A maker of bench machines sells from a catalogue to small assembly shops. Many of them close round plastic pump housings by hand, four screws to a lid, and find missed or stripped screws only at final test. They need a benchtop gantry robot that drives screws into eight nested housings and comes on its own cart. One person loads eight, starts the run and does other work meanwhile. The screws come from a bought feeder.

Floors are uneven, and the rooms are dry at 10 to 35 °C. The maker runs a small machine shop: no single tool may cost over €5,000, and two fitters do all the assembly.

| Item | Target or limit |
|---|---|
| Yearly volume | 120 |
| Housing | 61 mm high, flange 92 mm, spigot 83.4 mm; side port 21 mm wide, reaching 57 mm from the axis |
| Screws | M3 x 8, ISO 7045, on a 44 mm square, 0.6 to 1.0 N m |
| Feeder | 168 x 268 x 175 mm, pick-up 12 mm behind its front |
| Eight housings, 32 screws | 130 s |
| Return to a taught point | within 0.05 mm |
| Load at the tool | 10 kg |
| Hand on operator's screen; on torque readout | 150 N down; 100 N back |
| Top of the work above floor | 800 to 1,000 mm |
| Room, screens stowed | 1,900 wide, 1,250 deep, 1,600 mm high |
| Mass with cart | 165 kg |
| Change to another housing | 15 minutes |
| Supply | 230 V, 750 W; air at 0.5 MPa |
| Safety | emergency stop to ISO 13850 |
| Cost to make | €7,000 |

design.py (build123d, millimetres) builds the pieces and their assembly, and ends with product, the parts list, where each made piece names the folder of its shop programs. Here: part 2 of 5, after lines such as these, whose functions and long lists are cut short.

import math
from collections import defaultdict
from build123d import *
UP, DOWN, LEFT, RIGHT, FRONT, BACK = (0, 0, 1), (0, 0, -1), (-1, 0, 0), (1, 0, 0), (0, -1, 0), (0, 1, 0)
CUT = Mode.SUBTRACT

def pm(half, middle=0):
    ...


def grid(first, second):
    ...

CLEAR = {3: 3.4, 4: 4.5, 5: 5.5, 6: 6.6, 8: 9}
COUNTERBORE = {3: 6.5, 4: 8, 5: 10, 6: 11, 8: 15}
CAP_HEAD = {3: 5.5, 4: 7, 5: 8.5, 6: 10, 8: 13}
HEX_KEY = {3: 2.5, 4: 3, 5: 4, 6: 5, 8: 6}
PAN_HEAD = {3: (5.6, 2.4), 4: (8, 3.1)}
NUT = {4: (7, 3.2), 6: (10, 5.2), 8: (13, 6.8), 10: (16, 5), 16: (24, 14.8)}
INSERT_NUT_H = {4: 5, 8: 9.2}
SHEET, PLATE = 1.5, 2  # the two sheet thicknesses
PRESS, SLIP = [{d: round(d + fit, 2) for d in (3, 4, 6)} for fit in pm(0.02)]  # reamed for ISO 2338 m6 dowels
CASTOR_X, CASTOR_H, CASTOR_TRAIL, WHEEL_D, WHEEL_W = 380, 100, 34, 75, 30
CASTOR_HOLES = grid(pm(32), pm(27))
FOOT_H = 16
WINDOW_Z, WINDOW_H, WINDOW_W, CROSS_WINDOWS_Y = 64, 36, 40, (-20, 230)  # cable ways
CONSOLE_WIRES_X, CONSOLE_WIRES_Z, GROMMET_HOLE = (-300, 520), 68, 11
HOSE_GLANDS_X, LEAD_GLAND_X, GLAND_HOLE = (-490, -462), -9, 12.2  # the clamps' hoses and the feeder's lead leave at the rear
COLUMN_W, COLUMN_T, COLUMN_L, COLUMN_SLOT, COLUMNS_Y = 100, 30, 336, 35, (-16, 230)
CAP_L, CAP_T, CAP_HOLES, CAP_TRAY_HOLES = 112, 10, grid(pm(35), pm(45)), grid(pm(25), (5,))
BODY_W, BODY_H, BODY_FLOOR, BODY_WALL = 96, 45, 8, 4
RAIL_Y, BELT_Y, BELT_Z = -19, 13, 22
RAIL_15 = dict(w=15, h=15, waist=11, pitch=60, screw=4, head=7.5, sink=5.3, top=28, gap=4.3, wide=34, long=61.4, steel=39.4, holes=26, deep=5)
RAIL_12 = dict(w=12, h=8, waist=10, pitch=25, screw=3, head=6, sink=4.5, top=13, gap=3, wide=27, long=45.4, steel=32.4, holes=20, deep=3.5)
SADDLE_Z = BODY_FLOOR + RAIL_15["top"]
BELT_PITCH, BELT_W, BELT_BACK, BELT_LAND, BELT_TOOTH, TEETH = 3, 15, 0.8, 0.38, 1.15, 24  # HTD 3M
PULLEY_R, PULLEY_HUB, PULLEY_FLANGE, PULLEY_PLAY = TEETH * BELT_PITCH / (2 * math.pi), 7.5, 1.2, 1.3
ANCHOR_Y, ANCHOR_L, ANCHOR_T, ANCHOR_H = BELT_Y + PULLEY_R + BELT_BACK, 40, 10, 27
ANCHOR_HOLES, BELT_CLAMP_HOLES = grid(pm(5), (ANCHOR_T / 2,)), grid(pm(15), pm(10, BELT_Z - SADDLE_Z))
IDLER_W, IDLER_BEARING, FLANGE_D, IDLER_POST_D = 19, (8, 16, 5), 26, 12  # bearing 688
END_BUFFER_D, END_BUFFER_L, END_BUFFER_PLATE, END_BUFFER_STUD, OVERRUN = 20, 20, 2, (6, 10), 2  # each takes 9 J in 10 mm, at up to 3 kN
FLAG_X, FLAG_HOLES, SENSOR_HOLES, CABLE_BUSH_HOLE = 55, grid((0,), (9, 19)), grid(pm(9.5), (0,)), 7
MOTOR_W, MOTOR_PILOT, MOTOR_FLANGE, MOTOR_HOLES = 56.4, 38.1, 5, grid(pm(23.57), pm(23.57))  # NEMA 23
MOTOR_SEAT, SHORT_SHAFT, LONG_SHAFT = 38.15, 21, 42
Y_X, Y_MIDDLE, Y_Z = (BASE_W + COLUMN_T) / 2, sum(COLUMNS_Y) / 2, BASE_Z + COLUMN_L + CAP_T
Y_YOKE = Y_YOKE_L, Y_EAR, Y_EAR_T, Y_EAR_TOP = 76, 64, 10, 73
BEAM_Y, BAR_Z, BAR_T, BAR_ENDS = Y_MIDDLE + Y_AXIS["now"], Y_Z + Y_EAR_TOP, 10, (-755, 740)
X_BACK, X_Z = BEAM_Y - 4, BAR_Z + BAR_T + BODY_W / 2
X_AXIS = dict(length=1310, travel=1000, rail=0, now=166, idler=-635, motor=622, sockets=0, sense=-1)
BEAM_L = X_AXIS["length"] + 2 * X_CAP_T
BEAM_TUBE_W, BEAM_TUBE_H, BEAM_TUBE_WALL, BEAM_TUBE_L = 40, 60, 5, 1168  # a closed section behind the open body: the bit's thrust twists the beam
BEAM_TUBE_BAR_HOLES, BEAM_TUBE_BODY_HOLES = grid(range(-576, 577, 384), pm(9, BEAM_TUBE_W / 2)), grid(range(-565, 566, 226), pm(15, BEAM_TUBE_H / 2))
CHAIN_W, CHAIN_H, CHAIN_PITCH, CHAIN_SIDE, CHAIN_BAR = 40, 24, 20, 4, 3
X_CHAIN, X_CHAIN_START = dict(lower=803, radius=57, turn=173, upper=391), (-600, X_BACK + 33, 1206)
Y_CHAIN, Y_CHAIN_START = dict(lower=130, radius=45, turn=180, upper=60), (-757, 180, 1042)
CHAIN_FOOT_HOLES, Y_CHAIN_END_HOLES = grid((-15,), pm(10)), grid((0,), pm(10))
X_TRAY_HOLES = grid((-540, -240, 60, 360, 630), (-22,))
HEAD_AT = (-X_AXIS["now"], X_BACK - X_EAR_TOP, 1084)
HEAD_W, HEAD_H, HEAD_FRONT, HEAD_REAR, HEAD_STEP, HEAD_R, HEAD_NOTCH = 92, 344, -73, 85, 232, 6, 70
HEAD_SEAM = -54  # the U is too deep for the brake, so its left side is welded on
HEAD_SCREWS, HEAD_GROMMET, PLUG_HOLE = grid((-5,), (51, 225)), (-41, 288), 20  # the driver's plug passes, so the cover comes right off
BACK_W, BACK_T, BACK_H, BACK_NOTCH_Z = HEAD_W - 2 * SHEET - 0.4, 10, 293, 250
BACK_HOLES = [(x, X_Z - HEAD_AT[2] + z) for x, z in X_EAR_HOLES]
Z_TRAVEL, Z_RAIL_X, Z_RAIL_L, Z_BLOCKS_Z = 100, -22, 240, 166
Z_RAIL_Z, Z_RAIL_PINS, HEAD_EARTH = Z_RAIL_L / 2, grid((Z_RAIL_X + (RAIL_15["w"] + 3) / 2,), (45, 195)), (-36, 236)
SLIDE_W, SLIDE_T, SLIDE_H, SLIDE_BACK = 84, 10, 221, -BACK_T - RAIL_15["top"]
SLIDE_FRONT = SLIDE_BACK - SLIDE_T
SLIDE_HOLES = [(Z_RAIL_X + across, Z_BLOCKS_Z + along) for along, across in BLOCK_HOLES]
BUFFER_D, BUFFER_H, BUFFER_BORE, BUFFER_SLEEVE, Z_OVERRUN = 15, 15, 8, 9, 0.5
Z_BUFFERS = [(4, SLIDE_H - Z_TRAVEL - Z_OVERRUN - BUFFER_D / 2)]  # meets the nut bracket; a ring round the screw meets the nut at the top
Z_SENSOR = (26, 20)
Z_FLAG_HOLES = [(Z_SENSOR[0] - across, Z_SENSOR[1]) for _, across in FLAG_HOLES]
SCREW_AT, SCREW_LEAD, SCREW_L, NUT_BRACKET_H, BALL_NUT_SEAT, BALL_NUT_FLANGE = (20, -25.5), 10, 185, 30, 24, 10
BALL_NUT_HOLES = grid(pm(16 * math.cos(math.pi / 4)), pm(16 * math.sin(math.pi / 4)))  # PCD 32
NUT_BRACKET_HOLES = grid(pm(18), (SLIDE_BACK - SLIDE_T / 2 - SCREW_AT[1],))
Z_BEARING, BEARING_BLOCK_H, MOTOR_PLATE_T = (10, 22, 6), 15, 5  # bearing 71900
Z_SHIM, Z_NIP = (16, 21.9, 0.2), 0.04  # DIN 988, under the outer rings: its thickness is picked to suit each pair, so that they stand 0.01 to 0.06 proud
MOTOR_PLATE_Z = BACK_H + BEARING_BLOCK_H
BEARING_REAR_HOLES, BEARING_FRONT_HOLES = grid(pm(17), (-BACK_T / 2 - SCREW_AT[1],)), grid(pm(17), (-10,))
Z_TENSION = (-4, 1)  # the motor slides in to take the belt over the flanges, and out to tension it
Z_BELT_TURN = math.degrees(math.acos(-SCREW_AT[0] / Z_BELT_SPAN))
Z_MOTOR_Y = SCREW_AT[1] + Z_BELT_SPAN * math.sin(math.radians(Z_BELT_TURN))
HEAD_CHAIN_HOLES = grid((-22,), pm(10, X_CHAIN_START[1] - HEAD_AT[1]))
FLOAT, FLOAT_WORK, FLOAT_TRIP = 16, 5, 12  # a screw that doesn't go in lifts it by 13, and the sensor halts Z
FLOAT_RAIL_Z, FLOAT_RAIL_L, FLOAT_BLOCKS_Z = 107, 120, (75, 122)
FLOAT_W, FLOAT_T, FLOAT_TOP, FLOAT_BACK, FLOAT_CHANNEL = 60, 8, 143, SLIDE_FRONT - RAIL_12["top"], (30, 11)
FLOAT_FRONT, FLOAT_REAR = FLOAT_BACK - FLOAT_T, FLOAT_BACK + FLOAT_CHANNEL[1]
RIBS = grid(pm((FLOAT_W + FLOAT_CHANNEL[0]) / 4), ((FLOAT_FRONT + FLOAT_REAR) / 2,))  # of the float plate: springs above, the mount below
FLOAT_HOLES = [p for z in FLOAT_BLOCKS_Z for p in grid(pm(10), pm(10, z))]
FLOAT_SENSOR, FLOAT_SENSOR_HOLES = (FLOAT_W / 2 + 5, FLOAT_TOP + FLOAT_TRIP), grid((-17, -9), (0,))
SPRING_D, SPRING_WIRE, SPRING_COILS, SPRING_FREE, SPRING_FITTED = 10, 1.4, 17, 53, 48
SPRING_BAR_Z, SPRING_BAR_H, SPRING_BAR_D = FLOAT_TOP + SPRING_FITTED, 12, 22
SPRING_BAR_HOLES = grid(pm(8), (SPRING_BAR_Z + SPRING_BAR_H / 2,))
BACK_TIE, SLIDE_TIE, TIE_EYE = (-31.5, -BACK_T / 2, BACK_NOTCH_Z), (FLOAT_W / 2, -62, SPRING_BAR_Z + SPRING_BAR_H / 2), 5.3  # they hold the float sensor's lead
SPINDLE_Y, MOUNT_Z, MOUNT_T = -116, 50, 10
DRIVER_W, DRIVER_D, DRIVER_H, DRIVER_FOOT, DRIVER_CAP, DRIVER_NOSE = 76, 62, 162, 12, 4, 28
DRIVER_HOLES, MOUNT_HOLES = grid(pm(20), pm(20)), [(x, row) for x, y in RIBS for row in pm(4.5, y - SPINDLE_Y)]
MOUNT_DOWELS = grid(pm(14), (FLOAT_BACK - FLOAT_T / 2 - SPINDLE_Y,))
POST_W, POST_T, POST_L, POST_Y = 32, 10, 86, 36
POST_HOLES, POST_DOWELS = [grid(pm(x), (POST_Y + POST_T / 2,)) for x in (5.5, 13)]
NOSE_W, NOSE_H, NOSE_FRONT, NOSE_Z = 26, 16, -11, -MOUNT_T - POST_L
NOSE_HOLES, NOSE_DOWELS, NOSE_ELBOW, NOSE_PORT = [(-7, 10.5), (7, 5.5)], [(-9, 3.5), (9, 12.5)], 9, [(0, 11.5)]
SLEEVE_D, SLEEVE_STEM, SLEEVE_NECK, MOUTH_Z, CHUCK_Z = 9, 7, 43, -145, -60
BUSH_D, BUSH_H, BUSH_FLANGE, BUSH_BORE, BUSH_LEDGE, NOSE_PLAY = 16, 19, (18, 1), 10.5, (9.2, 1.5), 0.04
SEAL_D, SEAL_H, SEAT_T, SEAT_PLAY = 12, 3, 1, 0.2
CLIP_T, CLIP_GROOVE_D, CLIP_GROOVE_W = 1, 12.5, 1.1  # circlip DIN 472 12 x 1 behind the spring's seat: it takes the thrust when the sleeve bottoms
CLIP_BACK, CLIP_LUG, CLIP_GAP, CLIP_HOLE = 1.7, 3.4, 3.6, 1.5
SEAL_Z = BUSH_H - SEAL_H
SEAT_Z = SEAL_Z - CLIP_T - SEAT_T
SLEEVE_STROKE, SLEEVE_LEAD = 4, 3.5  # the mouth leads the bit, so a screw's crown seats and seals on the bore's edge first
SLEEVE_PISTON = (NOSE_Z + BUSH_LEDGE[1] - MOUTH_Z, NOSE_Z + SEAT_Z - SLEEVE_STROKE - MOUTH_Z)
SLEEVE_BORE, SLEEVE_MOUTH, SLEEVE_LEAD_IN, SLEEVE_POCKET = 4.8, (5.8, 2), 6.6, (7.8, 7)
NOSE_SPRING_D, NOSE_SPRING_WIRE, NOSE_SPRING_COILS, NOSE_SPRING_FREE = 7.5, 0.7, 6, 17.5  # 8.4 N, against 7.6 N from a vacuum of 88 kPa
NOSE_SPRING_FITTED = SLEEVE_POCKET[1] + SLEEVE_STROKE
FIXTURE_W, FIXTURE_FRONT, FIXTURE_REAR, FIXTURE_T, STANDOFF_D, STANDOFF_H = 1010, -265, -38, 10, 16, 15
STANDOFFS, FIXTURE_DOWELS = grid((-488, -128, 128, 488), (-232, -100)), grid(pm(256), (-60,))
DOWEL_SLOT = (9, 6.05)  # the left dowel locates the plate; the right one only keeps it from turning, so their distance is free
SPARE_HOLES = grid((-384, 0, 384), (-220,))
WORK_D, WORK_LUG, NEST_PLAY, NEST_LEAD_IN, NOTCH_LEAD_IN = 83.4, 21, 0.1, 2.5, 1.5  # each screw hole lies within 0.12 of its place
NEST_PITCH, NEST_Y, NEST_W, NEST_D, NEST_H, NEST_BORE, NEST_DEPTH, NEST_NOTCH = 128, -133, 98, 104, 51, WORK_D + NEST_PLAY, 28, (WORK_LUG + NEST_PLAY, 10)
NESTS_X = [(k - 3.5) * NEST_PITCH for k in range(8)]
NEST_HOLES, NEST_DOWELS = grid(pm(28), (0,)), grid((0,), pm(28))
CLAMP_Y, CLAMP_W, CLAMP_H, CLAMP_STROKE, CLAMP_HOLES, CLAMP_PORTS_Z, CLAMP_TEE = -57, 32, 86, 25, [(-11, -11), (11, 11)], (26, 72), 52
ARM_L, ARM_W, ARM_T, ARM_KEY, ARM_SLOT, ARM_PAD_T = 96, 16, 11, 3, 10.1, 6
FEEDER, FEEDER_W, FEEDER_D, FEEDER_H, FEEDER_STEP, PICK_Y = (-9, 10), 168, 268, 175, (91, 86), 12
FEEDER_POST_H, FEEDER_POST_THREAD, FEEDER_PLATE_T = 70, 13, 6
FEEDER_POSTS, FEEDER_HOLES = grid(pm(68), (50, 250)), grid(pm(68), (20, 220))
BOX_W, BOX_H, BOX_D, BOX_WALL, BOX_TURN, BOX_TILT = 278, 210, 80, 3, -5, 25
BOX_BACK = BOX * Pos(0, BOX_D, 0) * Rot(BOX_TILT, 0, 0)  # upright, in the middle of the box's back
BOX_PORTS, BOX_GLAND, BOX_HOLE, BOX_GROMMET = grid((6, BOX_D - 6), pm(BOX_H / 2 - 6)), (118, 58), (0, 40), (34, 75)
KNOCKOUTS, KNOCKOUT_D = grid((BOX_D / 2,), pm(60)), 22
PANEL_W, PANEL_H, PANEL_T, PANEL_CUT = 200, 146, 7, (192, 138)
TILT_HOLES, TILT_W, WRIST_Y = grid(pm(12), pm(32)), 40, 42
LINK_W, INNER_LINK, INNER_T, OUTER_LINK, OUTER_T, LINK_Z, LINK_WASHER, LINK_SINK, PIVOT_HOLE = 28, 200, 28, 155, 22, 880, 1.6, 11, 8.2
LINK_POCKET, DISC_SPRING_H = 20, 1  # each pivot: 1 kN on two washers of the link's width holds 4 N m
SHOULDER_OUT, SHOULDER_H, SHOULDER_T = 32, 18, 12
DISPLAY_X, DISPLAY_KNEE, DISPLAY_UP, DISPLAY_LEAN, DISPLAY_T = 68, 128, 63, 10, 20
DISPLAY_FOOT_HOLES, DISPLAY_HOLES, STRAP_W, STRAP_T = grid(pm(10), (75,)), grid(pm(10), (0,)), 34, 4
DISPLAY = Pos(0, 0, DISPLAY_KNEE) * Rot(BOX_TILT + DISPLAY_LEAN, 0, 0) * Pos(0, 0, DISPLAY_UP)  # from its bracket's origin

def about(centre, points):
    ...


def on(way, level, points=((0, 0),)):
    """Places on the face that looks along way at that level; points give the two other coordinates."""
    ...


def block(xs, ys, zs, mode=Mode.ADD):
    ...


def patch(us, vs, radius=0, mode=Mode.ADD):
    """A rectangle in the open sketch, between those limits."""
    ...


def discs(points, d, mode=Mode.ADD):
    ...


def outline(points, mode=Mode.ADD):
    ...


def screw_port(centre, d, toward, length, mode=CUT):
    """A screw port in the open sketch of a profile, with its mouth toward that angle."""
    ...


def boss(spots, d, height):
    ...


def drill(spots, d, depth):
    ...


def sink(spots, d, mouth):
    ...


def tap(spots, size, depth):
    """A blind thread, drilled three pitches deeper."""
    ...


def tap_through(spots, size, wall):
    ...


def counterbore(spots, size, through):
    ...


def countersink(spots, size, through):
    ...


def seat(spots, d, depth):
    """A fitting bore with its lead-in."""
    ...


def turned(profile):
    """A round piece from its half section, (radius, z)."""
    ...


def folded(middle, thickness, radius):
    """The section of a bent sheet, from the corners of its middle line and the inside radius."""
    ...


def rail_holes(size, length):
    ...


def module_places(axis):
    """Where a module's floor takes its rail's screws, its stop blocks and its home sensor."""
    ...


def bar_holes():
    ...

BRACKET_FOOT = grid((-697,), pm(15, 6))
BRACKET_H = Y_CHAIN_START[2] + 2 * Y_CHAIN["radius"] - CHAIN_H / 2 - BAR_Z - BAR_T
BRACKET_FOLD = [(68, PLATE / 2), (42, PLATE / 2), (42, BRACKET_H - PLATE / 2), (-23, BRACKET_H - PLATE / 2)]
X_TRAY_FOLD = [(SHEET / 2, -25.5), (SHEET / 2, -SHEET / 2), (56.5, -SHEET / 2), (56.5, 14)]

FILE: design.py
Y_TRAY_FOLD = [(SHEET / 2, -20), (SHEET / 2, -SHEET / 2), (68, -SHEET / 2), (68, 14)]
X_TRAY_Z, Y_TRAY_Z = X_CHAIN_START[2] - CHAIN_H / 2, Y_CHAIN_START[2] - CHAIN_H / 2


def make_beam_bar():
    with BuildPart() as bar:
        with BuildSketch():
            patch(BAR_ENDS, pm(Y_YOKE_L / 2))
        extrude(amount=BAR_T)
        countersink(on(UP, BAR_T, bar_holes()), 5, BAR_T)
        tap_through(on(UP, BAR_T, about((0, X_BACK - BEAM_Y), BEAM_TUBE_BAR_HOLES)), 5, BAR_T)
        tap_through(on(UP, BAR_T, BRACKET_FOOT), 4, BAR_T)
    return bar.part


X_HOME_LEAD = (-module_places(X_AXIS)[2][0], BODY_W / 2 - BELT_Y)


def make_beam_tube():
    """Lies in the corner between the bar and the body's back. Each screw goes in through the opposite wall."""
    with BuildPart() as tube:
        with BuildSketch(Plane.YZ):
            patch((0, BEAM_TUBE_W), (0, BEAM_TUBE_H))
            offset(amount=-BEAM_TUBE_WALL, kind=Kind.INTERSECTION, mode=CUT)
        extrude(amount=BEAM_TUBE_L / 2, both=True)
        drill(on(DOWN, 0, BEAM_TUBE_BAR_HOLES) + on(FRONT, 0, BEAM_TUBE_BODY_HOLES), CLEAR[5], BEAM_TUBE_WALL)
        seat(on(UP, BEAM_TUBE_H, BEAM_TUBE_BAR_HOLES) + on(BACK, BEAM_TUBE_W, BEAM_TUBE_BODY_HOLES), COUNTERBORE[5], BEAM_TUBE_WALL)
        drill(on(FRONT, 0, [X_HOME_LEAD]), 12, BEAM_TUBE_WALL)  # clears the body's cable bush
        seat(on(BACK, BEAM_TUBE_W, [X_HOME_LEAD]), CABLE_BUSH_HOLE, BEAM_TUBE_WALL)
    return tube.part


def make_x_chain_tray():
    with BuildPart() as tray:
        extrude(Plane.YZ * folded(X_TRAY_FOLD, SHEET, SHEET), amount=BEAM_L / 2, both=True)
        fillet(tray.edges().filter_by(Axis.Y).group_by(Axis.Z)[-1], 4)
        drill(on(BACK, SHEET, [(x, X_Z - across - X_TRAY_Z) for x, across in X_TRAY_HOLES]), CLEAR[4], SHEET)
        drill(on(UP, 0, about((X_CHAIN_START[0], X_CHAIN_START[1] - X_BACK), CHAIN_FOOT_HOLES)), CLEAR[4], SHEET)
    return tray.part


def make_y_chain_tray():
    with BuildPart() as tray:
        extrude(Plane.YZ.offset(35) * folded(Y_TRAY_FOLD, SHEET, SHEET), amount=125, both=True)
        fillet(tray.edges().filter_by(Axis.Y).group_by(Axis.Z)[-1], 4)
        drill(on(BACK, SHEET, [(x, Y_Z - CAP_T + z - Y_TRAY_Z) for x, z in CAP_TRAY_HOLES]), CLEAR[4], SHEET)
        drill(on(UP, 0, about((Y_CHAIN_START[1] - COLUMNS_Y[1], -Y_X - BODY_W / 2 - Y_CHAIN_START[0]), CHAIN_FOOT_HOLES)), CLEAR[4], SHEET)
    return tray.part


def make_chain_bracket():
    with BuildPart() as bracket:
        extrude(Plane.XZ.offset(-6) * folded(BRACKET_FOLD, PLATE, PLATE), amount=30, both=True)
        drill(on(UP, PLATE, about((-Y_CHAIN_START[0], 0), BRACKET_FOOT)), CLEAR[4], PLATE)
        drill(on(UP, BRACKET_H, [(across, Y_CHAIN_START[1] + along - BEAM_Y) for along, across in Y_CHAIN_END_HOLES]), CLEAR[4], PLATE)
    return bracket.part


# ---------------------------------------------------------------- head


def make_back_plate():
    with BuildPart() as plate:
        with BuildSketch(Plane.XZ):
            patch(pm(BACK_W / 2), (0, BACK_H))
            patch((-BACK_W, -6), (BACK_NOTCH_Z, 2 * BACK_H), 8, CUT)  # the driver's lead and hose pass here
        extrude(amount=BACK_T)
        counterbore(on(FRONT, -BACK_T, BACK_HOLES), 5, BACK_T)
        tap_through(on(FRONT, -BACK_T, [(Z_RAIL_X, Z_RAIL_Z + z) for z in rail_holes(RAIL_15, Z_RAIL_L)] + Z_BUFFERS + [HEAD_EARTH]), 4, BACK_T)
        drill(on(FRONT, -BACK_T, Z_RAIL_PINS), PRESS[3], BACK_T)  # the rail is pushed against two pins
        tap_through(on(FRONT, -BACK_T, about(Z_SENSOR, [(0, z) for z, _ in SENSOR_HOLES])), 3, BACK_T)
        tap(on(UP, BACK_H, about(SCREW_AT, BEARING_REAR_HOLES)), 5, 12)
        tap(on(RIGHT, BACK_W / 2, HEAD_SCREWS) + on(LEFT, -BACK_W / 2, HEAD_SCREWS), 4, 9)
    return plate.part


def make_z_slide():
    with BuildPart() as slide:
        with BuildSketch(Plane.XZ):
            patch(pm(SLIDE_W / 2), (0, SLIDE_H), 1)
            for side in (-1, 1):
                patch((15 * side, 34 * side), (45, 108), 6, CUT)  # lightening
        extrude(amount=SLIDE_T)
        counterbore(on(FRONT, -SLIDE_T, SLIDE_HOLES), 4, SLIDE_T)
        tap_through(on(FRONT, -SLIDE_T, Z_FLAG_HOLES + about(FLOAT_SENSOR, [(0, z) for z, _ in FLOAT_SENSOR_HOLES])), 3, SLIDE_T)
        tap_through(on(FRONT, -SLIDE_T, [(0, FLOAT_RAIL_Z + z) for z in rail_holes(RAIL_12, FLOAT_RAIL_L)]), 3, SLIDE_T)
        tap_through(on(FRONT, -SLIDE_T, SPRING_BAR_HOLES), 4, SLIDE_T)
        tap(on(UP, SLIDE_H, about((SCREW_AT[0], SCREW_AT[1] - SLIDE_BACK), NUT_BRACKET_HOLES)), 4, 12)
    return slide.part


def make_nut_bracket():
    with BuildPart() as bracket:
        with BuildSketch():
            patch(pm(23), (SLIDE_FRONT - SCREW_AT[1], 15), 2)
        extrude(amount=NUT_BRACKET_H)
        seat(on(UP, NUT_BRACKET_H), BALL_NUT_SEAT, NUT_BRACKET_H)
        tap(on(UP, NUT_BRACKET_H, BALL_NUT_HOLES), 4, 12)
        drill(on(UP, NUT_BRACKET_H, NUT_BRACKET_HOLES), CLEAR[4], NUT_BRACKET_H)
    return bracket.part


def make_bearing_block():
    with BuildPart() as housing:
        with BuildSketch():
            patch(pm(23), (-16.5, -SCREW_AT[1]), 2)
        extrude(amount=BEARING_BLOCK_H)
        seat(on(UP, BEARING_BLOCK_H), Z_BEARING[1], 2 * Z_BEARING[2] + Z_SHIM[2] - Z_NIP)  # the motor plate nips the outer rings
        drill(on(UP, BEARING_BLOCK_H), 18.5, BEARING_BLOCK_H)
        drill(on(UP, BEARING_BLOCK_H, BEARING_REAR_HOLES), CLEAR[5], BEARING_BLOCK_H)
        tap_through(on(UP, BEARING_BLOCK_H, BEARING_FRONT_HOLES), 4, BEARING_BLOCK_H)
    return housing.part


def make_motor_plate():
    """Carries the Z motor and the chain's end, closes the bearing block, and keeps fingers from the belt."""
    chain = HEAD_CHAIN_HOLES[1][1] + 10
    with BuildPart() as plate:
        with BuildSketch() as shape:
            outline([(-33.5, -70), (43, -70), (43, 82), (-6, 82), (-6, chain), (-43, chain), (-43, 4), (-33.5, -12)])
            fillet(shape.vertices(), 5.5)
            for holes, width in (([(0, 0)], MOTOR_PILOT + 0.4), (MOTOR_HOLES, 5)):
                with Locations(*[Pos(x, y + Z_MOTOR_Y) * Rot(0, 0, Z_BELT_TURN) * Pos(sum(Z_TENSION) / 2, 0) for x, y in holes]):
                    SlotCenterToCenter(Z_TENSION[1] - Z_TENSION[0], width, mode=CUT)
        extrude(amount=MOTOR_PLATE_T)
        drill(on(DOWN, 0, [SCREW_AT]), 19.5, MOTOR_PLATE_T)
        drill(on(DOWN, 0, about(SCREW_AT, BEARING_REAR_HOLES)), CLEAR[5], MOTOR_PLATE_T)
        drill(on(DOWN, 0, about(SCREW_AT, BEARING_FRONT_HOLES) + HEAD_CHAIN_HOLES), CLEAR[4], MOTOR_PLATE_T)
    return plate.part


def make_float_plate():
    """A channel over its two ball blocks; the driver's mount is screwed under both ribs."""
    with BuildPart() as plate:
        with BuildSketch(Plane.XZ.offset(-FLOAT_REAR)):
            patch(pm(FLOAT_W / 2), (MOUNT_Z, SPRING_BAR_Z - FLOAT))
            for side in (-1, 1):  # leaves the tongue that ends the float
                patch((side * 8, side * FLOAT_W), (FLOAT_TOP, SPRING_BAR_Z), 6.5, CUT)
        extrude(amount=FLOAT_REAR - FLOAT_FRONT)
        block(pm(FLOAT_CHANNEL[0] / 2), (FLOAT_BACK, FLOAT_REAR), (MOUNT_Z, SPRING_BAR_Z), CUT)
        drill(on(FRONT, FLOAT_FRONT, FLOAT_HOLES), CLEAR[3], FLOAT_T)
        drill(on(FRONT, FLOAT_FRONT, FLOAT_HOLES), COUNTERBORE[3], 3)
        tap(on(UP, FLOAT_TOP, RIBS), 5, 12)
        tap(on(DOWN, MOUNT_Z, about((0, SPINDLE_Y), MOUNT_HOLES)), 4, 12)
        drill(on(DOWN, MOUNT_Z, about((0, SPINDLE_Y), MOUNT_DOWELS)), SLIP[3], 7)
    return plate.part


def make_spring_bar():
    with BuildPart() as bar:
        with BuildSketch():
            patch(pm(FLOAT_W / 2), (-SPRING_BAR_D, 0), 1)
        extrude(amount=SPRING_BAR_H)
        drill(on(UP, SPRING_BAR_H, about((0, -SLIDE_FRONT), RIBS)), CLEAR[6], SPRING_BAR_H)
        counterbore(on(FRONT, -SPRING_BAR_D, about((0, -SPRING_BAR_Z), SPRING_BAR_HOLES)), 4, SPRING_BAR_D)
    return bar.part


def coil_spring(d, wire, length):
    with BuildPart() as spring:
        boss(on(UP, 0), d, length)
        drill(on(UP, length), d - 2 * wire, length)
    return spring.part


def make_float_spring():
    return coil_spring(SPRING_D, SPRING_WIRE, SPRING_FITTED)


def make_nose_spring():
    return coil_spring(NOSE_SPRING_D, NOSE_SPRING_WIRE, NOSE_SPRING_FITTED)


def make_driver_mount():
    with BuildPart() as mount:
        with BuildSketch() as shape:
            patch(pm(DRIVER_W / 2), (-DRIVER_D / 2, FLOAT_REAR - SPINDLE_Y))
            chamfer(shape.vertices().group_by(Axis.Y)[0], 4)
            chamfer(shape.vertices().group_by(Axis.Y)[-1], (DRIVER_W - FLOAT_W) / 2)
            patch(pm(11), (FLOAT_BACK - SPINDLE_Y + 2, -SPINDLE_Y), 6.5, CUT)  # clears the float's rail
        extrude(amount=-MOUNT_T)
        seat(on(UP, 0), DRIVER_NOSE, MOUNT_T)
        counterbore(on(UP, 0, POST_HOLES), 5, MOUNT_T)
        counterbore(on(DOWN, -MOUNT_T, MOUNT_HOLES), 4, MOUNT_T)
        drill(on(UP, 0, DRIVER_HOLES), CLEAR[4], MOUNT_T)
        drill(on(UP, 0, MOUNT_DOWELS + POST_DOWELS), PRESS[3], MOUNT_T)
    return mount.part


def make_nose_post():
    with BuildPart() as post:
        with BuildSketch(Plane.XZ):
            patch(pm(POST_W / 2), (0, POST_L), 0.5)
        extrude(amount=-POST_T)
        counterbore(on(BACK, POST_T, NOSE_HOLES), 4, POST_T)
        drill(on(BACK, POST_T, NOSE_DOWELS), PRESS[3], POST_T)
        tap(on(UP, POST_L, about((0, -POST_Y), POST_HOLES)), 5, 13)
        drill(on(UP, POST_L, about((0, -POST_Y), POST_DOWELS)), SLIP[3], 7)
    return post.part


def make_nose_bracket():
    with BuildPart() as bracket:
        with BuildSketch() as shape:
            patch(pm(NOSE_W / 2), (NOSE_FRONT, POST_Y))
            chamfer(shape.vertices().group_by(Axis.Y)[0], 5)
        extrude(amount=NOSE_H)
        drill(on(DOWN, 0), BUSH_D, NOSE_H)
        drill(on(DOWN, 0), BUSH_FLANGE[0] + 0.5, BUSH_FLANGE[1])
        tap_through(on(LEFT, -NOSE_W / 2, NOSE_PORT), 5, NOSE_W / 2)  # vacuum port
        tap_through(on(RIGHT, NOSE_W / 2, NOSE_PORT), 3, NOSE_W / 2)  # the set screw presses the bush on the port
        tap(on(BACK, POST_Y, NOSE_HOLES), 4, 12)
        drill(on(BACK, POST_Y, NOSE_DOWELS), SLIP[3], 7)
    return bracket.part


def make_nose_bush():
    (flange, step), r = BUSH_FLANGE, (BUSH_D - NOSE_PLAY) / 2
    with BuildPart() as bush:
        add(turned([(0, 0), (flange / 2, 0), (flange / 2, step), (r, step), (r, BUSH_H - 0.5), (r - 0.5, BUSH_H), (0, BUSH_H)]))
        seat(on(UP, BUSH_H), SEAL_D, BUSH_H - SEAT_Z + SEAT_PLAY)
        drill(on(UP, SEAL_Z), CLIP_GROOVE_D, CLIP_GROOVE_W)
        drill(on(UP, BUSH_H), BUSH_BORE, BUSH_H - BUSH_LEDGE[1])
        drill(on(DOWN, 0), *BUSH_LEDGE)
        drill(on(LEFT, -r, NOSE_PORT), 2.5, r)
        drill(on(RIGHT, BUSH_D / 2, NOSE_PORT), 3.2, 1)  # takes the set screw's tip, which clocks the bush
    return bush.part


def make_suction_sleeve():
    """The mouth, at z = 0, takes the head of an ISO 7045 M3 screw."""
    (low, top), stem, piston = SLEEVE_PISTON, SLEEVE_STEM / 2, (BUSH_BORE - NOSE_PLAY) / 2
    with BuildPart() as sleeve:
        add(turned([(0, 0), (SLEEVE_D / 2, 0), (SLEEVE_D / 2, SLEEVE_NECK - 1), (stem, SLEEVE_NECK), (stem, low), (piston, low), (piston, top - 0.3), (piston - 0.3, top), (0, top)]))
        drill(on(DOWN, 0), SLEEVE_BORE, top)
        drill(on(DOWN, 0), *SLEEVE_MOUTH)
        sink(on(DOWN, 0), SLEEVE_MOUTH[0], SLEEVE_LEAD_IN)
        drill(on(UP, top), *SLEEVE_POCKET)
    return sleeve.part


COVER_FOLD = [(x * (HEAD_W - SHEET) / 2, y) for x, y in ((-1, HEAD_SEAM), (-1, HEAD_FRONT + SHEET / 2), (1, HEAD_FRONT + SHEET / 2), (1, HEAD_REAR))]
LID_FOLD = [(HEAD_FRONT + SHEET, HEAD_H - SHEET / 2), (HEAD_REAR - SHEET / 2, HEAD_H - SHEET / 2), (HEAD_REAR - SHEET / 2, HEAD_STEP)]

def head_sheet(section):
    with BuildPart() as cover:
        extrude(section, amount=HEAD_H, dir=UP)
        with BuildSketch(Plane.YZ):
            patch((0, 2 * HEAD_REAR), (-10, HEAD_STEP), 3)
            patch((2 * HEAD_FRONT, FLOAT_BACK), (-10, HEAD_NOTCH), 1)
        extrude(amount=HEAD_W, both=True, mode=CUT)
        with BuildSketch(Plane.YZ):
            with Locations((52, 302)), GridLocations(1, 15, 1, 4):
                SlotOverall(46, 5.5)
            discs(grid((11, 21), (305,)), 3.4)
            discs(HEAD_SCREWS, CLEAR[4])
        extrude(amount=HEAD_W, both=True, mode=CUT)
    return cover.part


def make_head_cover():
    return head_sheet(folded(COVER_FOLD, SHEET, HEAD_R))


def make_head_side():
    with BuildSketch() as section:
        patch((-HEAD_W / 2, SHEET - HEAD_W / 2), (HEAD_SEAM, HEAD_REAR))
    with BuildPart() as side:
        add(head_sheet(section.sketch))
        drill(on(LEFT, -HEAD_W / 2, [HEAD_GROMMET]), PLUG_HOLE, SHEET)
    return side.part


def make_head_lid():
    with BuildPart() as lid:
        extrude(Plane.YZ * folded(LID_FOLD, SHEET, SHEET), amount=HEAD_W / 2 - SHEET, both=True)
        fillet(lid.edges().filter_by(Axis.Z).group_by(Axis.Y)[0], HEAD_R)
        with BuildSketch(Plane.XZ.offset(-HEAD_REAR)):  # the way in for the chain's cables
            patch((-HEAD_W, 16), (0, MOTOR_PLATE_Z + MOTOR_PLATE_T + 2), 3)
        extrude(amount=SHEET, mode=CUT)
    return lid.part


# ---------------------------------------------------------------- fixture and feeder stand


def at_nests(holes):
    return [p for x in NESTS_X for p in about((x, NEST_Y), holes)]


def make_fixture_plate():
    with BuildPart() as plate:
        with BuildSketch():
            patch(pm(FIXTURE_W / 2), (FIXTURE_FRONT, FIXTURE_REAR), 8)
            for x in NESTS_X:
                patch(pm(30, x), (-222, -192), 7, CUT)
            with Locations(FIXTURE_DOWELS[1]):
                SlotOverall(*DOWEL_SLOT, mode=CUT)
        extrude(amount=FIXTURE_T)
        counterbore(on(UP, FIXTURE_T, STANDOFFS), 6, FIXTURE_T)
        drill(on(UP, FIXTURE_T, FIXTURE_DOWELS[:1]), SLIP[6], FIXTURE_T)
        tap_through(on(UP, FIXTURE_T, SPARE_HOLES + at_nests(NEST_HOLES)), 5, FIXTURE_T)
        drill(on(UP, FIXTURE_T, at_nests(NEST_DOWELS)), PRESS[4], FIXTURE_T)
        drill(on(UP, FIXTURE_T, [p for x in NESTS_X for p in about((x, CLAMP_Y), CLAMP_HOLES)]), CLEAR[4], FIXTURE_T)
    return plate.part


def round_post(height):
    r = STANDOFF_D / 2
    return turned([(0, 0), (r - 0.5, 0), (r, 0.5), (r, height - 0.5), (r - 0.5, height), (0, height)])


def make_standoff():
    with BuildPart() as standoff:
        add(round_post(STANDOFF_H))
        drill(on(UP, STANDOFF_H), CLEAR[6], STANDOFF_H)
    return standoff.part


def make_feeder_post():
    with BuildPart() as post:
        add(round_post(FEEDER_POST_H))
        tap(on(UP, FEEDER_POST_H) + on(DOWN, 0), 6, FEEDER_POST_THREAD)
    return post.part


def make_feeder_plate():
    with BuildPart() as plate:
        with BuildSketch():
            patch(pm(FEEDER_W / 2), (0, FEEDER_D), 4)
            patch(pm(50), (35, FEEDER_D - 35), 10, CUT)
        extrude(amount=FEEDER_PLATE_T)
        countersink(on(UP, FEEDER_PLATE_T, FEEDER_POSTS), 6, FEEDER_PLATE_T)
        drill(on(UP, FEEDER_PLATE_T, FEEDER_HOLES), CLEAR[4], FEEDER_PLATE_T)
    return plate.part


def make_nest():
    with BuildPart() as nest:
        with BuildSketch():
            RectangleRounded(NEST_W, NEST_D, 6)
        extrude(amount=NEST_H)
        drill(on(UP, NEST_H), NEST_BORE, NEST_DEPTH)
        sink(on(UP, NEST_H), NEST_BORE, NEST_BORE + 2 * NEST_LEAD_IN)
        side, deep = NEST_NOTCH[0] / 2, NEST_NOTCH[1]
        half = [(side, NEST_H - deep), (side, NEST_H - NOTCH_LEAD_IN), (side + NOTCH_LEAD_IN, NEST_H)]
        with BuildSketch(Plane.XZ):  # the notch clocks the housing by its port
            outline(half + [(-x, z) for x, z in half[::-1]])
        extrude(amount=NEST_D, mode=CUT)
        counterbore(on(UP, NEST_H - NEST_DEPTH, NEST_HOLES), 5, NEST_H)
        drill(on(DOWN, 0, NEST_DOWELS), SLIP[4], 9)
    return nest.part


def make_clamp_arm():
    with BuildPart() as arm:
        with BuildSketch():
            patch((-10, ARM_L - 10), pm(ARM_W / 2), 2)
        extrude(amount=ARM_T)
        block(pm(ARM_SLOT / 2), pm(ARM_W), (0, ARM_KEY), CUT)  # takes the flats of the rod
        drill(on(UP, ARM_T), CLEAR[6], ARM_T)
        drill(on(FRONT, -ARM_W / 2, [(-6.5, ARM_T / 2)]), 2.5, ARM_W)
    return arm.part


def make_clamp_pad():
    with BuildPart() as pad:
        with BuildSketch():
            RectangleRounded(24, ARM_W, 2)
        extrude(amount=ARM_PAD_T)
    return pad.part


# ---------------------------------------------------------------- screens


def make_screen_box():
    half = BOX_W / 2 - PLATE
    with BuildPart() as box:
        with BuildSketch(Plane.YZ):
            patch((0, BOX_D), pm(BOX_H / 2), 4)
            patch((BOX_WALL, BOX_D - BOX_WALL), pm(BOX_H / 2 - BOX_WALL), mode=CUT)
            for y, z in BOX_PORTS:
                patch(pm(4, y), pm(4, z), 2)
            for port, toward in zip(BOX_PORTS, (45, -45, 135, -135)):
                screw_port(port, 3.3, toward, 7)
        extrude(amount=half, both=True)
        with BuildSketch(Plane.XZ):
            RectangleRounded(*PANEL_CUT, 3.5)  # 7 inch panel cut-out
        extrude(amount=-BOX_WALL, mode=CUT)
        tap(on(RIGHT, half, BOX_PORTS) + on(LEFT, -half, BOX_PORTS), 4, 12)
        drill(on(DOWN, -BOX_H / 2, [BOX_HOLE]), 25, BOX_WALL)
        drill(on(DOWN, -BOX_H / 2, about(BOX_HOLE, grid(pm(18), pm(18)))), CLEAR[4], BOX_WALL)
        drill(on(DOWN, -BOX_H / 2, [BOX_GLAND]), GLAND_HOLE, BOX_WALL)
        drill(on(BACK, BOX_D, [BOX_GROMMET]), GROMMET_HOLE, BOX_WALL)
        drill(on(BACK, BOX_D, TILT_HOLES), CLEAR[5], BOX_WALL)
        drill(on(BACK, BOX_D, about((DISPLAY_X, 0), DISPLAY_FOOT_HOLES)), CLEAR[4], BOX_WALL)
    return box.part


def make_box_end():
    with BuildPart() as end:
        with BuildSketch(Plane.YZ):
            patch((0, BOX_D), pm(BOX_H / 2), 4)
            discs(BOX_PORTS, CLEAR[4], CUT)
        extrude(amount=PLATE)
        with BuildSketch(Plane.YZ.offset(PLATE)):  # two scored knock-outs
            discs(KNOCKOUTS, KNOCKOUT_D + 0.16)
            discs(KNOCKOUTS, KNOCKOUT_D - 0.16, CUT)
        extrude(amount=-0.3, mode=CUT)
    return end.part


def make_tilt_head():
    lug = LINK_Z - BOX_BACK.position.Z
    with BuildPart() as head:
        with BuildSketch(Plane.YZ) as shape:
            patch((-20, WRIST_Y + LINK_W / 2), pm(INNER_T / 2, lug), 2)
            with Locations(Rot(0, 0, -BOX_TILT)):
                Rectangle(10, 80, align=(Align.MIN, Align.CENTER))
                Rectangle(60, 120, align=(Align.MAX, Align.CENTER), mode=CUT)
            fillet([v for v in shape.vertices() if abs(abs(v.Y - lug) - INNER_T / 2) < 0.01 and v.X < WRIST_Y], 8.5)
        extrude(amount=TILT_W / 2, both=True)
        drill(on(UP, lug + INNER_T / 2, [(0, WRIST_Y)]), PIVOT_HOLE, INNER_T)
        tap([Rot(-BOX_TILT, 0, 0) * spot for spot in on(FRONT, 0, TILT_HOLES)], 5, 10)
    return head.part


def arm_link(length, thickness):
    with BuildPart() as link:
        with BuildSketch():
            with Locations((length / 2, 0)):
                SlotCenterToCenter(length, LINK_W)
        extrude(amount=thickness)
        drill(on(UP, thickness, grid((0, length), (0,))), PIVOT_HOLE, thickness)
    return link.part


def make_inner_link():
    with BuildPart() as link:
        add(arm_link(INNER_LINK, INNER_T))
        drill(on(FRONT, -LINK_W / 2, grid((INNER_LINK - 14,), pm(8, INNER_T / 2))), 6.5, 0.5)  # two spot marks
    return link.part


def make_outer_link():
    with BuildPart() as link:
        add(arm_link(OUTER_LINK, OUTER_T))
        drill(on(UP, OUTER_T, grid((0, OUTER_LINK), (0,))), LINK_POCKET, LINK_SINK)  # for a bolt's head or its lock nut
    return link.part


def make_arm_bracket():
    with BuildPart() as bracket:
        with BuildSketch() as shape:
            patch((0, SHOULDER_T), pm(COLUMN_SLOT + 10), 1)
            patch((0, SHOULDER_OUT), pm(LINK_W / 2))
            discs([(SHOULDER_OUT, 0)], LINK_W)
            fillet([v for v in shape.vertices() if abs(v.X - SHOULDER_T) < 0.01 and abs(v.Y) < LINK_W], 9)
        extrude(amount=SHOULDER_H / 2, both=True)
        drill(on(UP, SHOULDER_H / 2, [(SHOULDER_OUT, 0)]), PIVOT_HOLE, SHOULDER_H)
        drill(on(RIGHT, SHOULDER_T, grid(pm(COLUMN_SLOT), (0,))), CLEAR[6], SHOULDER_T)
    return bracket.part


DISPLAY_TIP = (DISPLAY * Pos(0, STRAP_T / 2, 15)).position
DISPLAY_FOLD = [(STRAP_T / 2, 45), (STRAP_T / 2, DISPLAY_KNEE + STRAP_T / 2 * math.tan(math.radians(BOX_TILT + DISPLAY_LEAN) / 2)), (DISPLAY_TIP.Y, DISPLAY_TIP.Z)]


def make_display_bracket():
    with BuildPart() as bracket:
        extrude(Plane.YZ * folded(DISPLAY_FOLD, STRAP_T, STRAP_T), amount=STRAP_W / 2, both=True)
        drill(on(BACK, STRAP_T, DISPLAY_FOOT_HOLES) + [DISPLAY * spot for spot in on(BACK, STRAP_T, DISPLAY_HOLES)], CLEAR[4], STRAP_T)
    return bracket.part


# ---------------------------------------------------------------- standard parts


def hexagon(spots, flats, height, mode=Mode.ADD):
    for spot in spots:
        with BuildSketch(Plane(spot)) as section:
            RegularPolygon(flats / 2, 6, major_radius=False)
        extrude(section.sketch, amount=height, mode=mode)


def shank(size, length):
    return [(0, -length), (size / 2 - 0.4, -length), (size / 2, 0.4 - length)]


def make_cap_screw(size, length):
    r = CAP_HEAD[size] / 2
    with BuildPart() as screw:  # ISO 4762
        add(turned(shank(size, length) + [(size / 2, 0), (r, 0), (r, 0.9 * size), (0.9 * r, size), (0, size)]))
        hexagon(on(UP, size), HEX_KEY[size], -0.55 * size, CUT)
    return screw.part


def make_pan_screw(size, length):
    d, h = PAN_HEAD[size]
    with BuildPart() as screw:  # ISO 7045
        add(turned(shank(size, length) + [(size / 2, 0), (d / 2, 0), (d / 2, 0.45 * h), (0.3 * d, h), (0, h)]))
        block(pm(size / 2), pm(0.4), (h / 2, h), CUT)
        block(pm(0.4), pm(size / 2), (h / 2, h), CUT)
    return screw.part


def make_flat_screw(size, length):
    with BuildPart() as screw:  # ISO 10642
        add(turned(shank(size, length) + [(size / 2, -0.62 * size), (1.12 * size, 0), (0, 0)]))
        hexagon(on(UP, 0), {4: 2.5, 5: 3, 6: 4}[size], -0.44 * size, CUT)
    return screw.part


def make_set_screw(size, length):
    with BuildPart() as screw:  # ISO 4026
        add(turned(shank(size, length) + [(size / 2, 0), (0, 0)]))
        hexagon(on(UP, 0), size / 2, -1.5, CUT)
    return screw.part


def make_shoulder_screw():
    shoulder = SPRING_FITTED + SPRING_BAR_H
    with BuildPart() as screw:
        add(turned(shank(5, shoulder + 9.5) + [(2.5, -shoulder), (3, -shoulder), (3, 0), (5, 0), (5, 4.5), (0, 4.5)]))
        hexagon(on(UP, 4.5), 3, -2.4, CUT)
    return screw.part


def make_nut(size):
    with BuildPart() as nut:
        hexagon(on(UP, 0), *NUT[size])
        drill(on(DOWN, 0), size, 20)
    return nut.part


def make_insert_nut(size):
    (flats, body), height = NUT[size], INSERT_NUT_H[size]
    with BuildPart() as nut:  # ISO 10511
        hexagon(on(UP, 0), flats, body)
        add(turned([(0, body), (0.47 * flats, body), (0.4 * flats, height), (0, height)]))
        drill(on(DOWN, 0), size, height)
    return nut.part


def make_ring(bore, outside, height):
    return turned([(bore / 2, 0), (outside / 2, 0), (outside / 2, height), (bore / 2, height)])


def make_dowel(d, length):
    return turned([(0, 0), (0.4 * d, 0), (d / 2, d / 10), (d / 2, length - d / 10), (0.4 * d, length), (0, length)])  # ISO 2338


def make_disc_spring():
    """DIN 2093 A 16, pressed by three quarters of its cone."""
    return turned([(4.1, 0.1), (7, 0), (8, 0), (8, DISC_SPRING_H - 0.1), (5.1, DISC_SPRING_H), (4.1, DISC_SPRING_H)])


def make_circlip():
    """DIN 472, sprung into its groove, with its gap toward -y."""
    r = CLIP_GROOVE_D / 2
    eyes = r - CLIP_LUG + CLIP_HOLE
    turn = math.degrees(math.asin((CLIP_GAP / 2 + CLIP_HOLE) / eyes))
    with BuildPart() as ring:
        with BuildSketch():
            Circle(r)
            discs([(0, -0.2 * CLIP_BACK)], 2 * (r - 0.8 * CLIP_BACK), CUT)
            with Locations(Rot(0, 0, turn) * Pos(0, -eyes)):
                patch((-CLIP_HOLE - CLIP_GAP / 2, CLIP_HOLE), (-CLIP_LUG, CLIP_HOLE), 1)
                Circle(CLIP_HOLE / 2, mode=CUT)
            Circle(r, mode=Mode.INTERSECT)
            patch((0, 2 * r), pm(2 * r), mode=Mode.INTERSECT)
            mirror(about=Plane.YZ)
            patch(pm(CLIP_GAP / 2), (-2 * r, 0), mode=CUT)
        extrude(amount=CLIP_T)
    return ring.part


def ball_track(radius, width):
    """Where the balls lie in the inner ring's groove."""
    return [(radius, 0.3 * width), (radius - 0.1 * width, 0.5 * width), (radius, 0.7 * width)]


def make_inner_ring(bore, outside, width):
    r = (bore + 0.32 * (outside - bore)) / 2
    return turned([(bore / 2, 0), (r, 0), *ball_track(r, width), (r, width), (bore / 2, width)])


def make_outer_ring(bore, outside, width):
    """With its balls and seals, which stand back from the faces."""
    seal, race = (bore + 0.32 * (outside - bore)) / 2 + 0.05, (bore + 0.7 * (outside - bore)) / 2
    return turned([(seal, 0.3), (race, 0.3), (race, 0), (outside / 2, 0), (outside / 2, width), (race, width), (race, width - 0.3), (seal, width - 0.3), *ball_track(seal, width)[::-1]])


def make_slot_nut():
    with BuildPart() as nut:
        block((-6.4, -2), pm(8), pm(5.5))
        block((-2, -0.5), pm(8), pm(3))
        tap_through(on(RIGHT, 0), 6, 7)
    return nut.part


def make_rubber_foot():
    return turned([(2.2, 0), (23, 0), (20, -FOOT_H), (6.5, -FOOT_H), (6.5, -6), (2.2, -6)])


def make_buffer():
    return make_ring(BUFFER_BORE, BUFFER_D, BUFFER_H)


def make_end_buffer():
    r = END_BUFFER_D / 2
    return turned([(0, END_BUFFER_PLATE), (r, END_BUFFER_PLATE), (r, END_BUFFER_L - 1), (r - 1, END_BUFFER_L), (0, END_BUFFER_L)])


def make_end_buffer_stud():
    r = END_BUFFER_D / 2
    return turned(shank(*END_BUFFER_STUD) + [(END_BUFFER_STUD[0] / 2, 0), (r, 0), (r, END_BUFFER_PLATE), (0, END_BUFFER_PLATE)])


def make_grommet(hole, panel, wall=2):
    bore, neck, lip = hole / 2 - wall, hole / 2, hole / 2 + 2
    return turned([(bore, -2 - panel), (neck, -2 - panel), (neck + 1, -panel), (neck, -panel), (neck, 0), (lip, 0), (lip, 2), (bore, 2)])


def make_edge_grommet():
    with BuildPart() as strip:
        for x, thick, out in ((-4, 1, 0.8), (-3, 3, 0), (0, 1, 2)):
            with BuildSketch(Plane.YZ.offset(x)):
                RectangleRounded(WINDOW_W + 2 * out, WINDOW_H + 2 * out, 6 + out)
                RectangleRounded(WINDOW_W - 3, WINDOW_H - 3, 4.5, mode=CUT)
            extrude(amount=thick)
    return strip.part


def make_cable_bush():
    return turned([(1.8, -1.5), (5, -1.5), (5, 0), (3.52, 0), (3.52, BODY_FLOOR - 1), (1.8, BODY_FLOOR - 1)])


def make_tie_mount():
    with BuildPart() as mount:
        block((0, 2), pm(7), pm(7))
        boss(on(UP, -1.5, [(TIE_EYE, 0)]), 7.6, 3)
        drill(on(UP, 1.5, [(TIE_EYE, 0)]), 5.2, 3)
    return mount.part


TIED_LEAD = (-LINK_W / 2 - 2.6, 4 - INNER_T / 2)


def make_cable_tie():
    with BuildPart() as tie:
        with BuildSketch(Plane.YZ):
            RectangleRounded(LINK_W + 2, INNER_T + 2, 1)
            discs([TIED_LEAD], 7.2)
            patch((LINK_W / 2, LINK_W / 2 + 4), pm(2.5))  # its head
            Rectangle(LINK_W, INNER_T, mode=CUT)
            discs([TIED_LEAD], 5.2, CUT)
            patch((TIED_LEAD[0], 0), pm(1, TIED_LEAD[1]), mode=CUT)
        extrude(amount=1.25, both=True)
    return tie.part


def make_foot_base():
    return turned([(0, 0), (37, 0), (38, 5), (40, 6), (40, 14), (24, 33), (0, 33)])


def make_foot_stud():
    with BuildPart() as stud:
        boss(on(UP, 33), 38, 2)
        boss(on(UP, 33), 16, 110)
        hexagon(on(UP, 35), 19, 11)
    return stud.part


def make_castor_plate():
    with BuildPart() as plate:
        with BuildSketch():
            RectangleRounded(82, 70, 7)
            discs(CASTOR_HOLES, CLEAR[6], CUT)
        extrude(amount=-3)
        boss(on(DOWN, -3), 56, 8)
    return plate.part


AXLE = (CASTOR_TRAIL, WHEEL_D / 2 - CASTOR_H)


def make_castor_fork(braked=False):
    with BuildPart() as fork:
        with BuildSketch(Plane.XZ):
            outline([(-24, -11), (36, -11), (AXLE[0] + 12, AXLE[1]), (AXLE[0] - 9, AXLE[1] - 8), (-24, -22)])
            discs([AXLE], 24)
            if braked:
                outline([(30, -11), (66, -12), (88, -24), (87, -27), (64, -20), (30, -24)])
        extrude(amount=WHEEL_W / 2 + 5, both=True)
        block((-21.5, 60), pm(WHEEL_W / 2 + 2.5), (-CASTOR_H, -14), CUT)
        boss(on(DOWN, -11), 60, 5)
        boss(on(BACK, -WHEEL_W / 2 - 3, [AXLE]), 10, WHEEL_W + 6)
        hexagon(on(BACK, WHEEL_W / 2 + 5, [AXLE]) + on(FRONT, -WHEEL_W / 2 - 5, [AXLE]), 13, 6)
    return fork.part


def make_castor_wheel():
    half = [(5.05, WHEEL_W / 2 + 2), (10, WHEEL_W / 2 + 2), (11, 10), (27, 10), (28, WHEEL_W / 2), (WHEEL_D / 2, WHEEL_W / 2)]
    with BuildPart() as wheel:
        add(turned(half + [(r, -z) for r, z in half[::-1]]))
        fillet(wheel.edges().filter_by(GeomType.CIRCLE).group_by(SortBy.RADIUS)[-1], 8)
    return wheel.part


# ---------------------------------------------------------------- guides and drives


def rail_section(size, play):
    w, n, h = size["w"] / 2 + play, size["waist"] / 2 + play, size["h"]
    half = [(w, 0), (w, h * 0.45), (n, h * 0.58), (n, h * 0.68), (w, h * 0.8), (w, h * 0.95 + play), (w - h * 0.05, h + play)]
    with BuildSketch(Plane.YZ) as section:
        outline(half + [(-y, z) for y, z in half[::-1]])
    return section.sketch


def make_rail(size, length):
    with BuildPart() as rail:
        extrude(rail_section(size, 0), amount=length / 2, both=True)
        with Locations(*on(UP, size["h"], grid(rail_holes(size, length), (0,)))):
            CounterBoreHole(size["screw"] / 2 + 0.25, size["head"] / 2, size["sink"])
    return rail.part


def make_ball_block(size):
    with BuildPart() as carriage:
        block(pm(size["steel"] / 2), pm(size["wide"] / 2), (size["gap"], size["top"]))
        block(pm(size["long"] / 2), pm(size["wide"] / 2 - 0.5), (size["gap"], size["top"] - 1))  # end caps and wipers
        extrude(rail_section(size, 0.15), amount=size["long"], both=True, mode=CUT)
        drill(on(UP, size["top"], grid(pm(size["holes"] / 2), pm(size["holes"] / 2))), size["screw"], size["deep"])
    return carriage.part


def make_motor(length, brake=0):
    """NEMA 23 closed-loop stepper; the power socket faces +x."""
    with BuildPart() as motor:
        with BuildSketch() as square:
            Rectangle(MOTOR_W, MOTOR_W)
            chamfer(square.vertices(), 1.5)
        extrude(amount=-length)
        with BuildSketch(Plane.XY.offset(-MOTOR_FLANGE)):
            with GridLocations(MOTOR_W, MOTOR_W, 2, 2):
                RectangleRounded(19, 19, 4)
        extrude(amount=-length, mode=CUT)
        if brake:
            boss(on(DOWN, -length), 52, brake)
        with BuildSketch(Plane.XY.offset(-length - brake)) as encoder:
            Rectangle(MOTOR_W - 2, MOTOR_W - 2)
            chamfer(encoder.vertices(), 14)
        extrude(amount=-14)
        block((20, 36), pm(7), pm(5, 8 - length))
        with Locations(Rot(0, 0, 90 if brake else 0)):
            block((20, MOTOR_W / 2), pm(6), pm(4, -length - brake - 7))
        boss(on(UP, 0), MOTOR_PILOT, 1.6)
        drill(on(UP, 0, MOTOR_HOLES), 5.1, MOTOR_FLANGE)
        drill(on(UP, 1.6), 8.1, 42)
    return motor.part


def make_motor_shaft(length):
    with BuildPart() as shaft:
        add(turned([(0, -40), (4, -40), (4, length - 0.5), (3.5, length), (0, length)]))
        block((3.5, 5), pm(4), (6, SHORT_SHAFT), CUT)
    return shaft.part


def belt_level(width):
    """From a pulley's hub end to the middle of its belt."""
    return PULLEY_HUB + PULLEY_FLANGE + (width + PULLEY_PLAY) / 2


PULLEY_THREADS = on(RIGHT, 8, [(0, PULLEY_HUB / 2)]) + on(BACK, 8, [(0, PULLEY_HUB / 2)])


def pulley_teeth():
    with BuildSketch() as teeth:
        Circle(PULLEY_R - BELT_LAND)
        with PolarLocations(PULLEY_R - BELT_LAND, TEETH):
            Polygon((0.2, 1.15), (-1.28, 0.65), (-1.28, -0.65), (0.2, -1.15), align=None, mode=CUT)
    return teeth.sketch


def make_idler():
    half, (_, outside, deep) = (BELT_W + PULLEY_PLAY) / 2, IDLER_BEARING
    with BuildPart() as idler:
        extrude(pulley_teeth(), amount=half, both=True)
        boss(on(DOWN, -half) + on(UP, half), FLANGE_D, IDLER_W / 2 - half)
        drill(on(UP, IDLER_W / 2), outside - 2, IDLER_W)
        seat(on(DOWN, -IDLER_W / 2) + on(UP, IDLER_W / 2), outside - 0.01, deep)
    return idler.part


def make_pulley(width):
    low, high = pm((width + PULLEY_PLAY) / 2, belt_level(width))
    with BuildPart() as pulley:
        extrude(Pos(0, 0, low) * pulley_teeth(), amount=high - low)
        boss(on(DOWN, low) + on(UP, high), FLANGE_D, PULLEY_FLANGE)
        boss(on(UP, 0), 16, PULLEY_HUB)
        drill(on(DOWN, 0), 8, high + PULLEY_FLANGE)
        tap_through(PULLEY_THREADS, 4, 8)
    return pulley.part


def make_belt(span, width):
    """Round two equal pulleys, at the origin and at x = span."""
    half_loop = span + math.pi * PULLEY_R

    def point(s, out):
        side, s = (1, s % half_loop) if s % (2 * half_loop) < half_loop else (-1, s % half_loop)
        turn, r = max(s - span, 0) / PULLEY_R, PULLEY_R + out
        return (span / 2 + side * (min(s, span) - span / 2 + r * math.sin(turn)), side * r * math.cos(turn))

    tooth = [(-1, 0), (-0.55, BELT_TOOTH), (0.55, BELT_TOOTH), (1, 0)]
    inside = [point(k * BELT_PITCH + s, -BELT_LAND - deep) for k in range(round(2 * half_loop / BELT_PITCH)) for s, deep in tooth]
    with BuildSketch() as back:
        with Locations((span / 2, 0)):
            SlotCenterToCenter(span, 2 * (PULLEY_R + BELT_BACK))
    with BuildPart() as belt:
        extrude(Pos(0, 0, -width / 2) * Face(back.wire(), [Wire.make_polygon(inside)]), amount=width, dir=UP, clean=False)
    return belt.part


CLAMP_PLATE_Y = -BELT_BACK - BELT_LAND - BELT_TOOTH


def make_belt_clamp():
    with BuildPart() as plate:
        block(pm(ANCHOR_L / 2), (CLAMP_PLATE_Y - 4, CLAMP_PLATE_Y), (-ANCHOR_H, -1))
        with Locations((0, CLAMP_PLATE_Y, BELT_Z - SADDLE_Z)), GridLocations(BELT_PITCH, 1, 12, 1):
            Box(1, 1.6, BELT_W)
        for edge, land in zip((-ANCHOR_H, -1), pm(BELT_W / 2 + 0.3, BELT_Z - SADDLE_Z)):
            block(pm(ANCHOR_L / 2), (CLAMP_PLATE_Y, 0), (edge, land))
        drill(on(BACK, 0, BELT_CLAMP_HOLES), CLEAR[3], 4 - CLAMP_PLATE_Y)
    return plate.part


def make_ball_screw():
    """Its shoulder lies at z = 0, the ball thread below."""
    with BuildPart() as screw:
        add(turned([(0, -SCREW_L), (5.4, -SCREW_L), (6, 0.6 - SCREW_L), (6, 0), (5, 0), (5, 20), (4, 20), (4, 37.5), (3.5, 38), (0, 38)]))
        block((3.5, 5), pm(4), (21, 38), CUT)
    return screw.part


def make_ball_nut():
    with BuildPart() as nut:
        with BuildSketch():
            Circle(20)
            Rectangle(40, 30, mode=Mode.INTERSECT)
            discs(BALL_NUT_HOLES, CLEAR[4], CUT)
        extrude(amount=BALL_NUT_FLANGE)
        boss(on(DOWN, 0), BALL_NUT_SEAT - 0.02, NUT_BRACKET_H)
        drill(on(UP, BALL_NUT_FLANGE), 12.4, BALL_NUT_FLANGE + NUT_BRACKET_H)
    return nut.part


def make_home_sensor():
    with BuildPart() as sensor:
        block(pm(12.5), pm(7), (0, 4))
        block(pm(4), pm(7), (0, 18))
        block(pm(4), pm(2.5), (8, 18), CUT)
        drill(on(UP, 4, SENSOR_HOLES), 3.2, 4)
    return sensor.part


def make_float_sensor():
    """It senses sideways, at x = 0."""
    with BuildPart() as sensor:
        block((-21, 4), pm(4), (0, 10))
        drill(on(UP, 10, FLOAT_SENSOR_HOLES), 3.2, 10)
    return sensor.part


def chain_length(chain):
    return chain["lower"] + math.radians(chain["turn"]) * chain["radius"] + chain["upper"]


def chain_place(chain, s):
    """The frame s along a chain's middle line, in the plane of its loop."""
    arc = math.radians(chain["turn"]) * chain["radius"]
    turn = math.degrees(min(max(s - chain["lower"], 0), arc) / chain["radius"])
    return Pos(min(s, chain["lower"]), chain["radius"]) * Rot(0, 0, turn) * Pos(max(s - chain["lower"] - arc, 0), -chain["radius"])


def make_chain(chain):
    """From its fixed end at the origin along +x, up and back."""
    length = chain_length(chain)
    bend_end = length - chain["upper"]
    pivots = [chain_place(chain, s) for s in range(CHAIN_PITCH, int(length) - CHAIN_PITCH // 2, CHAIN_PITCH)]

    def band(height):
        sides = [[(chain_place(chain, s) * Pos(0, v)).position for s in (0, chain["lower"], (chain["lower"] + bend_end) / 2, bend_end, length)] for v in pm(height / 2)]
        with BuildSketch(Plane.XZ) as shape:
            with BuildLine():
                for p in sides:
                    Line(p[0], p[1])
                    ThreePointArc(*p[1:4])
                    Line(p[3], p[4])
                Line(sides[0][0], sides[1][0])
                Line(sides[0][4], sides[1][4])
            make_face()
        return shape.sketch

    def at_pivots(sketch, y):
        return [Plane.XZ.offset(-y) * pivot * face for pivot in pivots for face in sketch.faces()]

    with BuildSketch() as gap:  # between two cross bars
        Rectangle(4, CHAIN_H + 4)
    with BuildSketch() as seam:
        Circle(CHAIN_H / 2 - 1)
        Circle(CHAIN_H / 2 - 2, mode=CUT)
        patch((2, CHAIN_H), pm(CHAIN_H), mode=Mode.INTERSECT)
        Circle(2)
    with BuildPart() as links:
        extrude(Pos(0, CHAIN_W / 2) * band(CHAIN_H), amount=CHAIN_W, dir=FRONT)
        extrude(Pos(0, CHAIN_W / 2 - CHAIN_SIDE) * band(CHAIN_H - 2 * CHAIN_BAR), amount=CHAIN_W - 2 * CHAIN_SIDE, dir=FRONT, mode=CUT)
        block((-25, 2), pm(CHAIN_W / 2), (-CHAIN_H / 2, CHAIN_BAR - CHAIN_H / 2))
        countersink(on(UP, CHAIN_BAR - CHAIN_H / 2, CHAIN_FOOT_HOLES), 4, CHAIN_BAR)
        extrude(at_pivots(gap.sketch, CHAIN_W / 2 - CHAIN_SIDE), amount=CHAIN_W - 2 * CHAIN_SIDE, dir=FRONT, mode=CUT)
        extrude(at_pivots(seam.sketch, CHAIN_W / 2) + at_pivots(seam.sketch, 1 - CHAIN_W / 2), amount=1, dir=FRONT, mode=CUT)
    return links.part


X_CHAIN_POSTS = on(UP, HEAD_AT[2] + MOTOR_PLATE_Z - X_CHAIN_START[2], about((HEAD_AT[0] - X_CHAIN_START[0], HEAD_AT[1] - X_CHAIN_START[1]), HEAD_CHAIN_HOLES))


def make_x_chain_end():
    x, _, z = X_CHAIN_POSTS[0].position
    with BuildPart() as connector:
        block((x - 6, x + 18), pm(CHAIN_W / 2), (z - 14, z))
        drill(X_CHAIN_POSTS, 4, 12.5)
        with Locations(Plane.XZ.location * chain_place(X_CHAIN, chain_length(X_CHAIN))):
            Box(CHAIN_PITCH, CHAIN_H, CHAIN_W, align=(Align.MAX, Align.CENTER, Align.CENTER), mode=CUT)
    return connector.part


def make_y_chain_end():
    z = 2 * Y_CHAIN["radius"] - CHAIN_H / 2
    with BuildPart() as connector:
        block((-12, Y_CHAIN["lower"] - Y_CHAIN["upper"]), pm(CHAIN_W / 2), (z, z + 12))
        block((-9, Y_CHAIN["lower"] - Y_CHAIN["upper"]), (-CHAIN_W, CHAIN_W / 2 - CHAIN_SIDE), (z + CHAIN_BAR, z + 12), CUT)
        countersink(on(UP, z + CHAIN_BAR, Y_CHAIN_END_HOLES), 4, CHAIN_BAR)
    return connector.part


# ---------------------------------------------------------------- screwdriver

DRIVER_BEARING = (12, 21, 5)
BIT_L, BIT_HEXAGON = 100, 28  # ISO 1173 E 6.3
BIT_TIP = MOUTH_Z + SLEEVE_LEAD
BIT_SEAT = BIT_TIP + BIT_L
BIT_GROOVE_Z = BIT_SEAT - 9.5
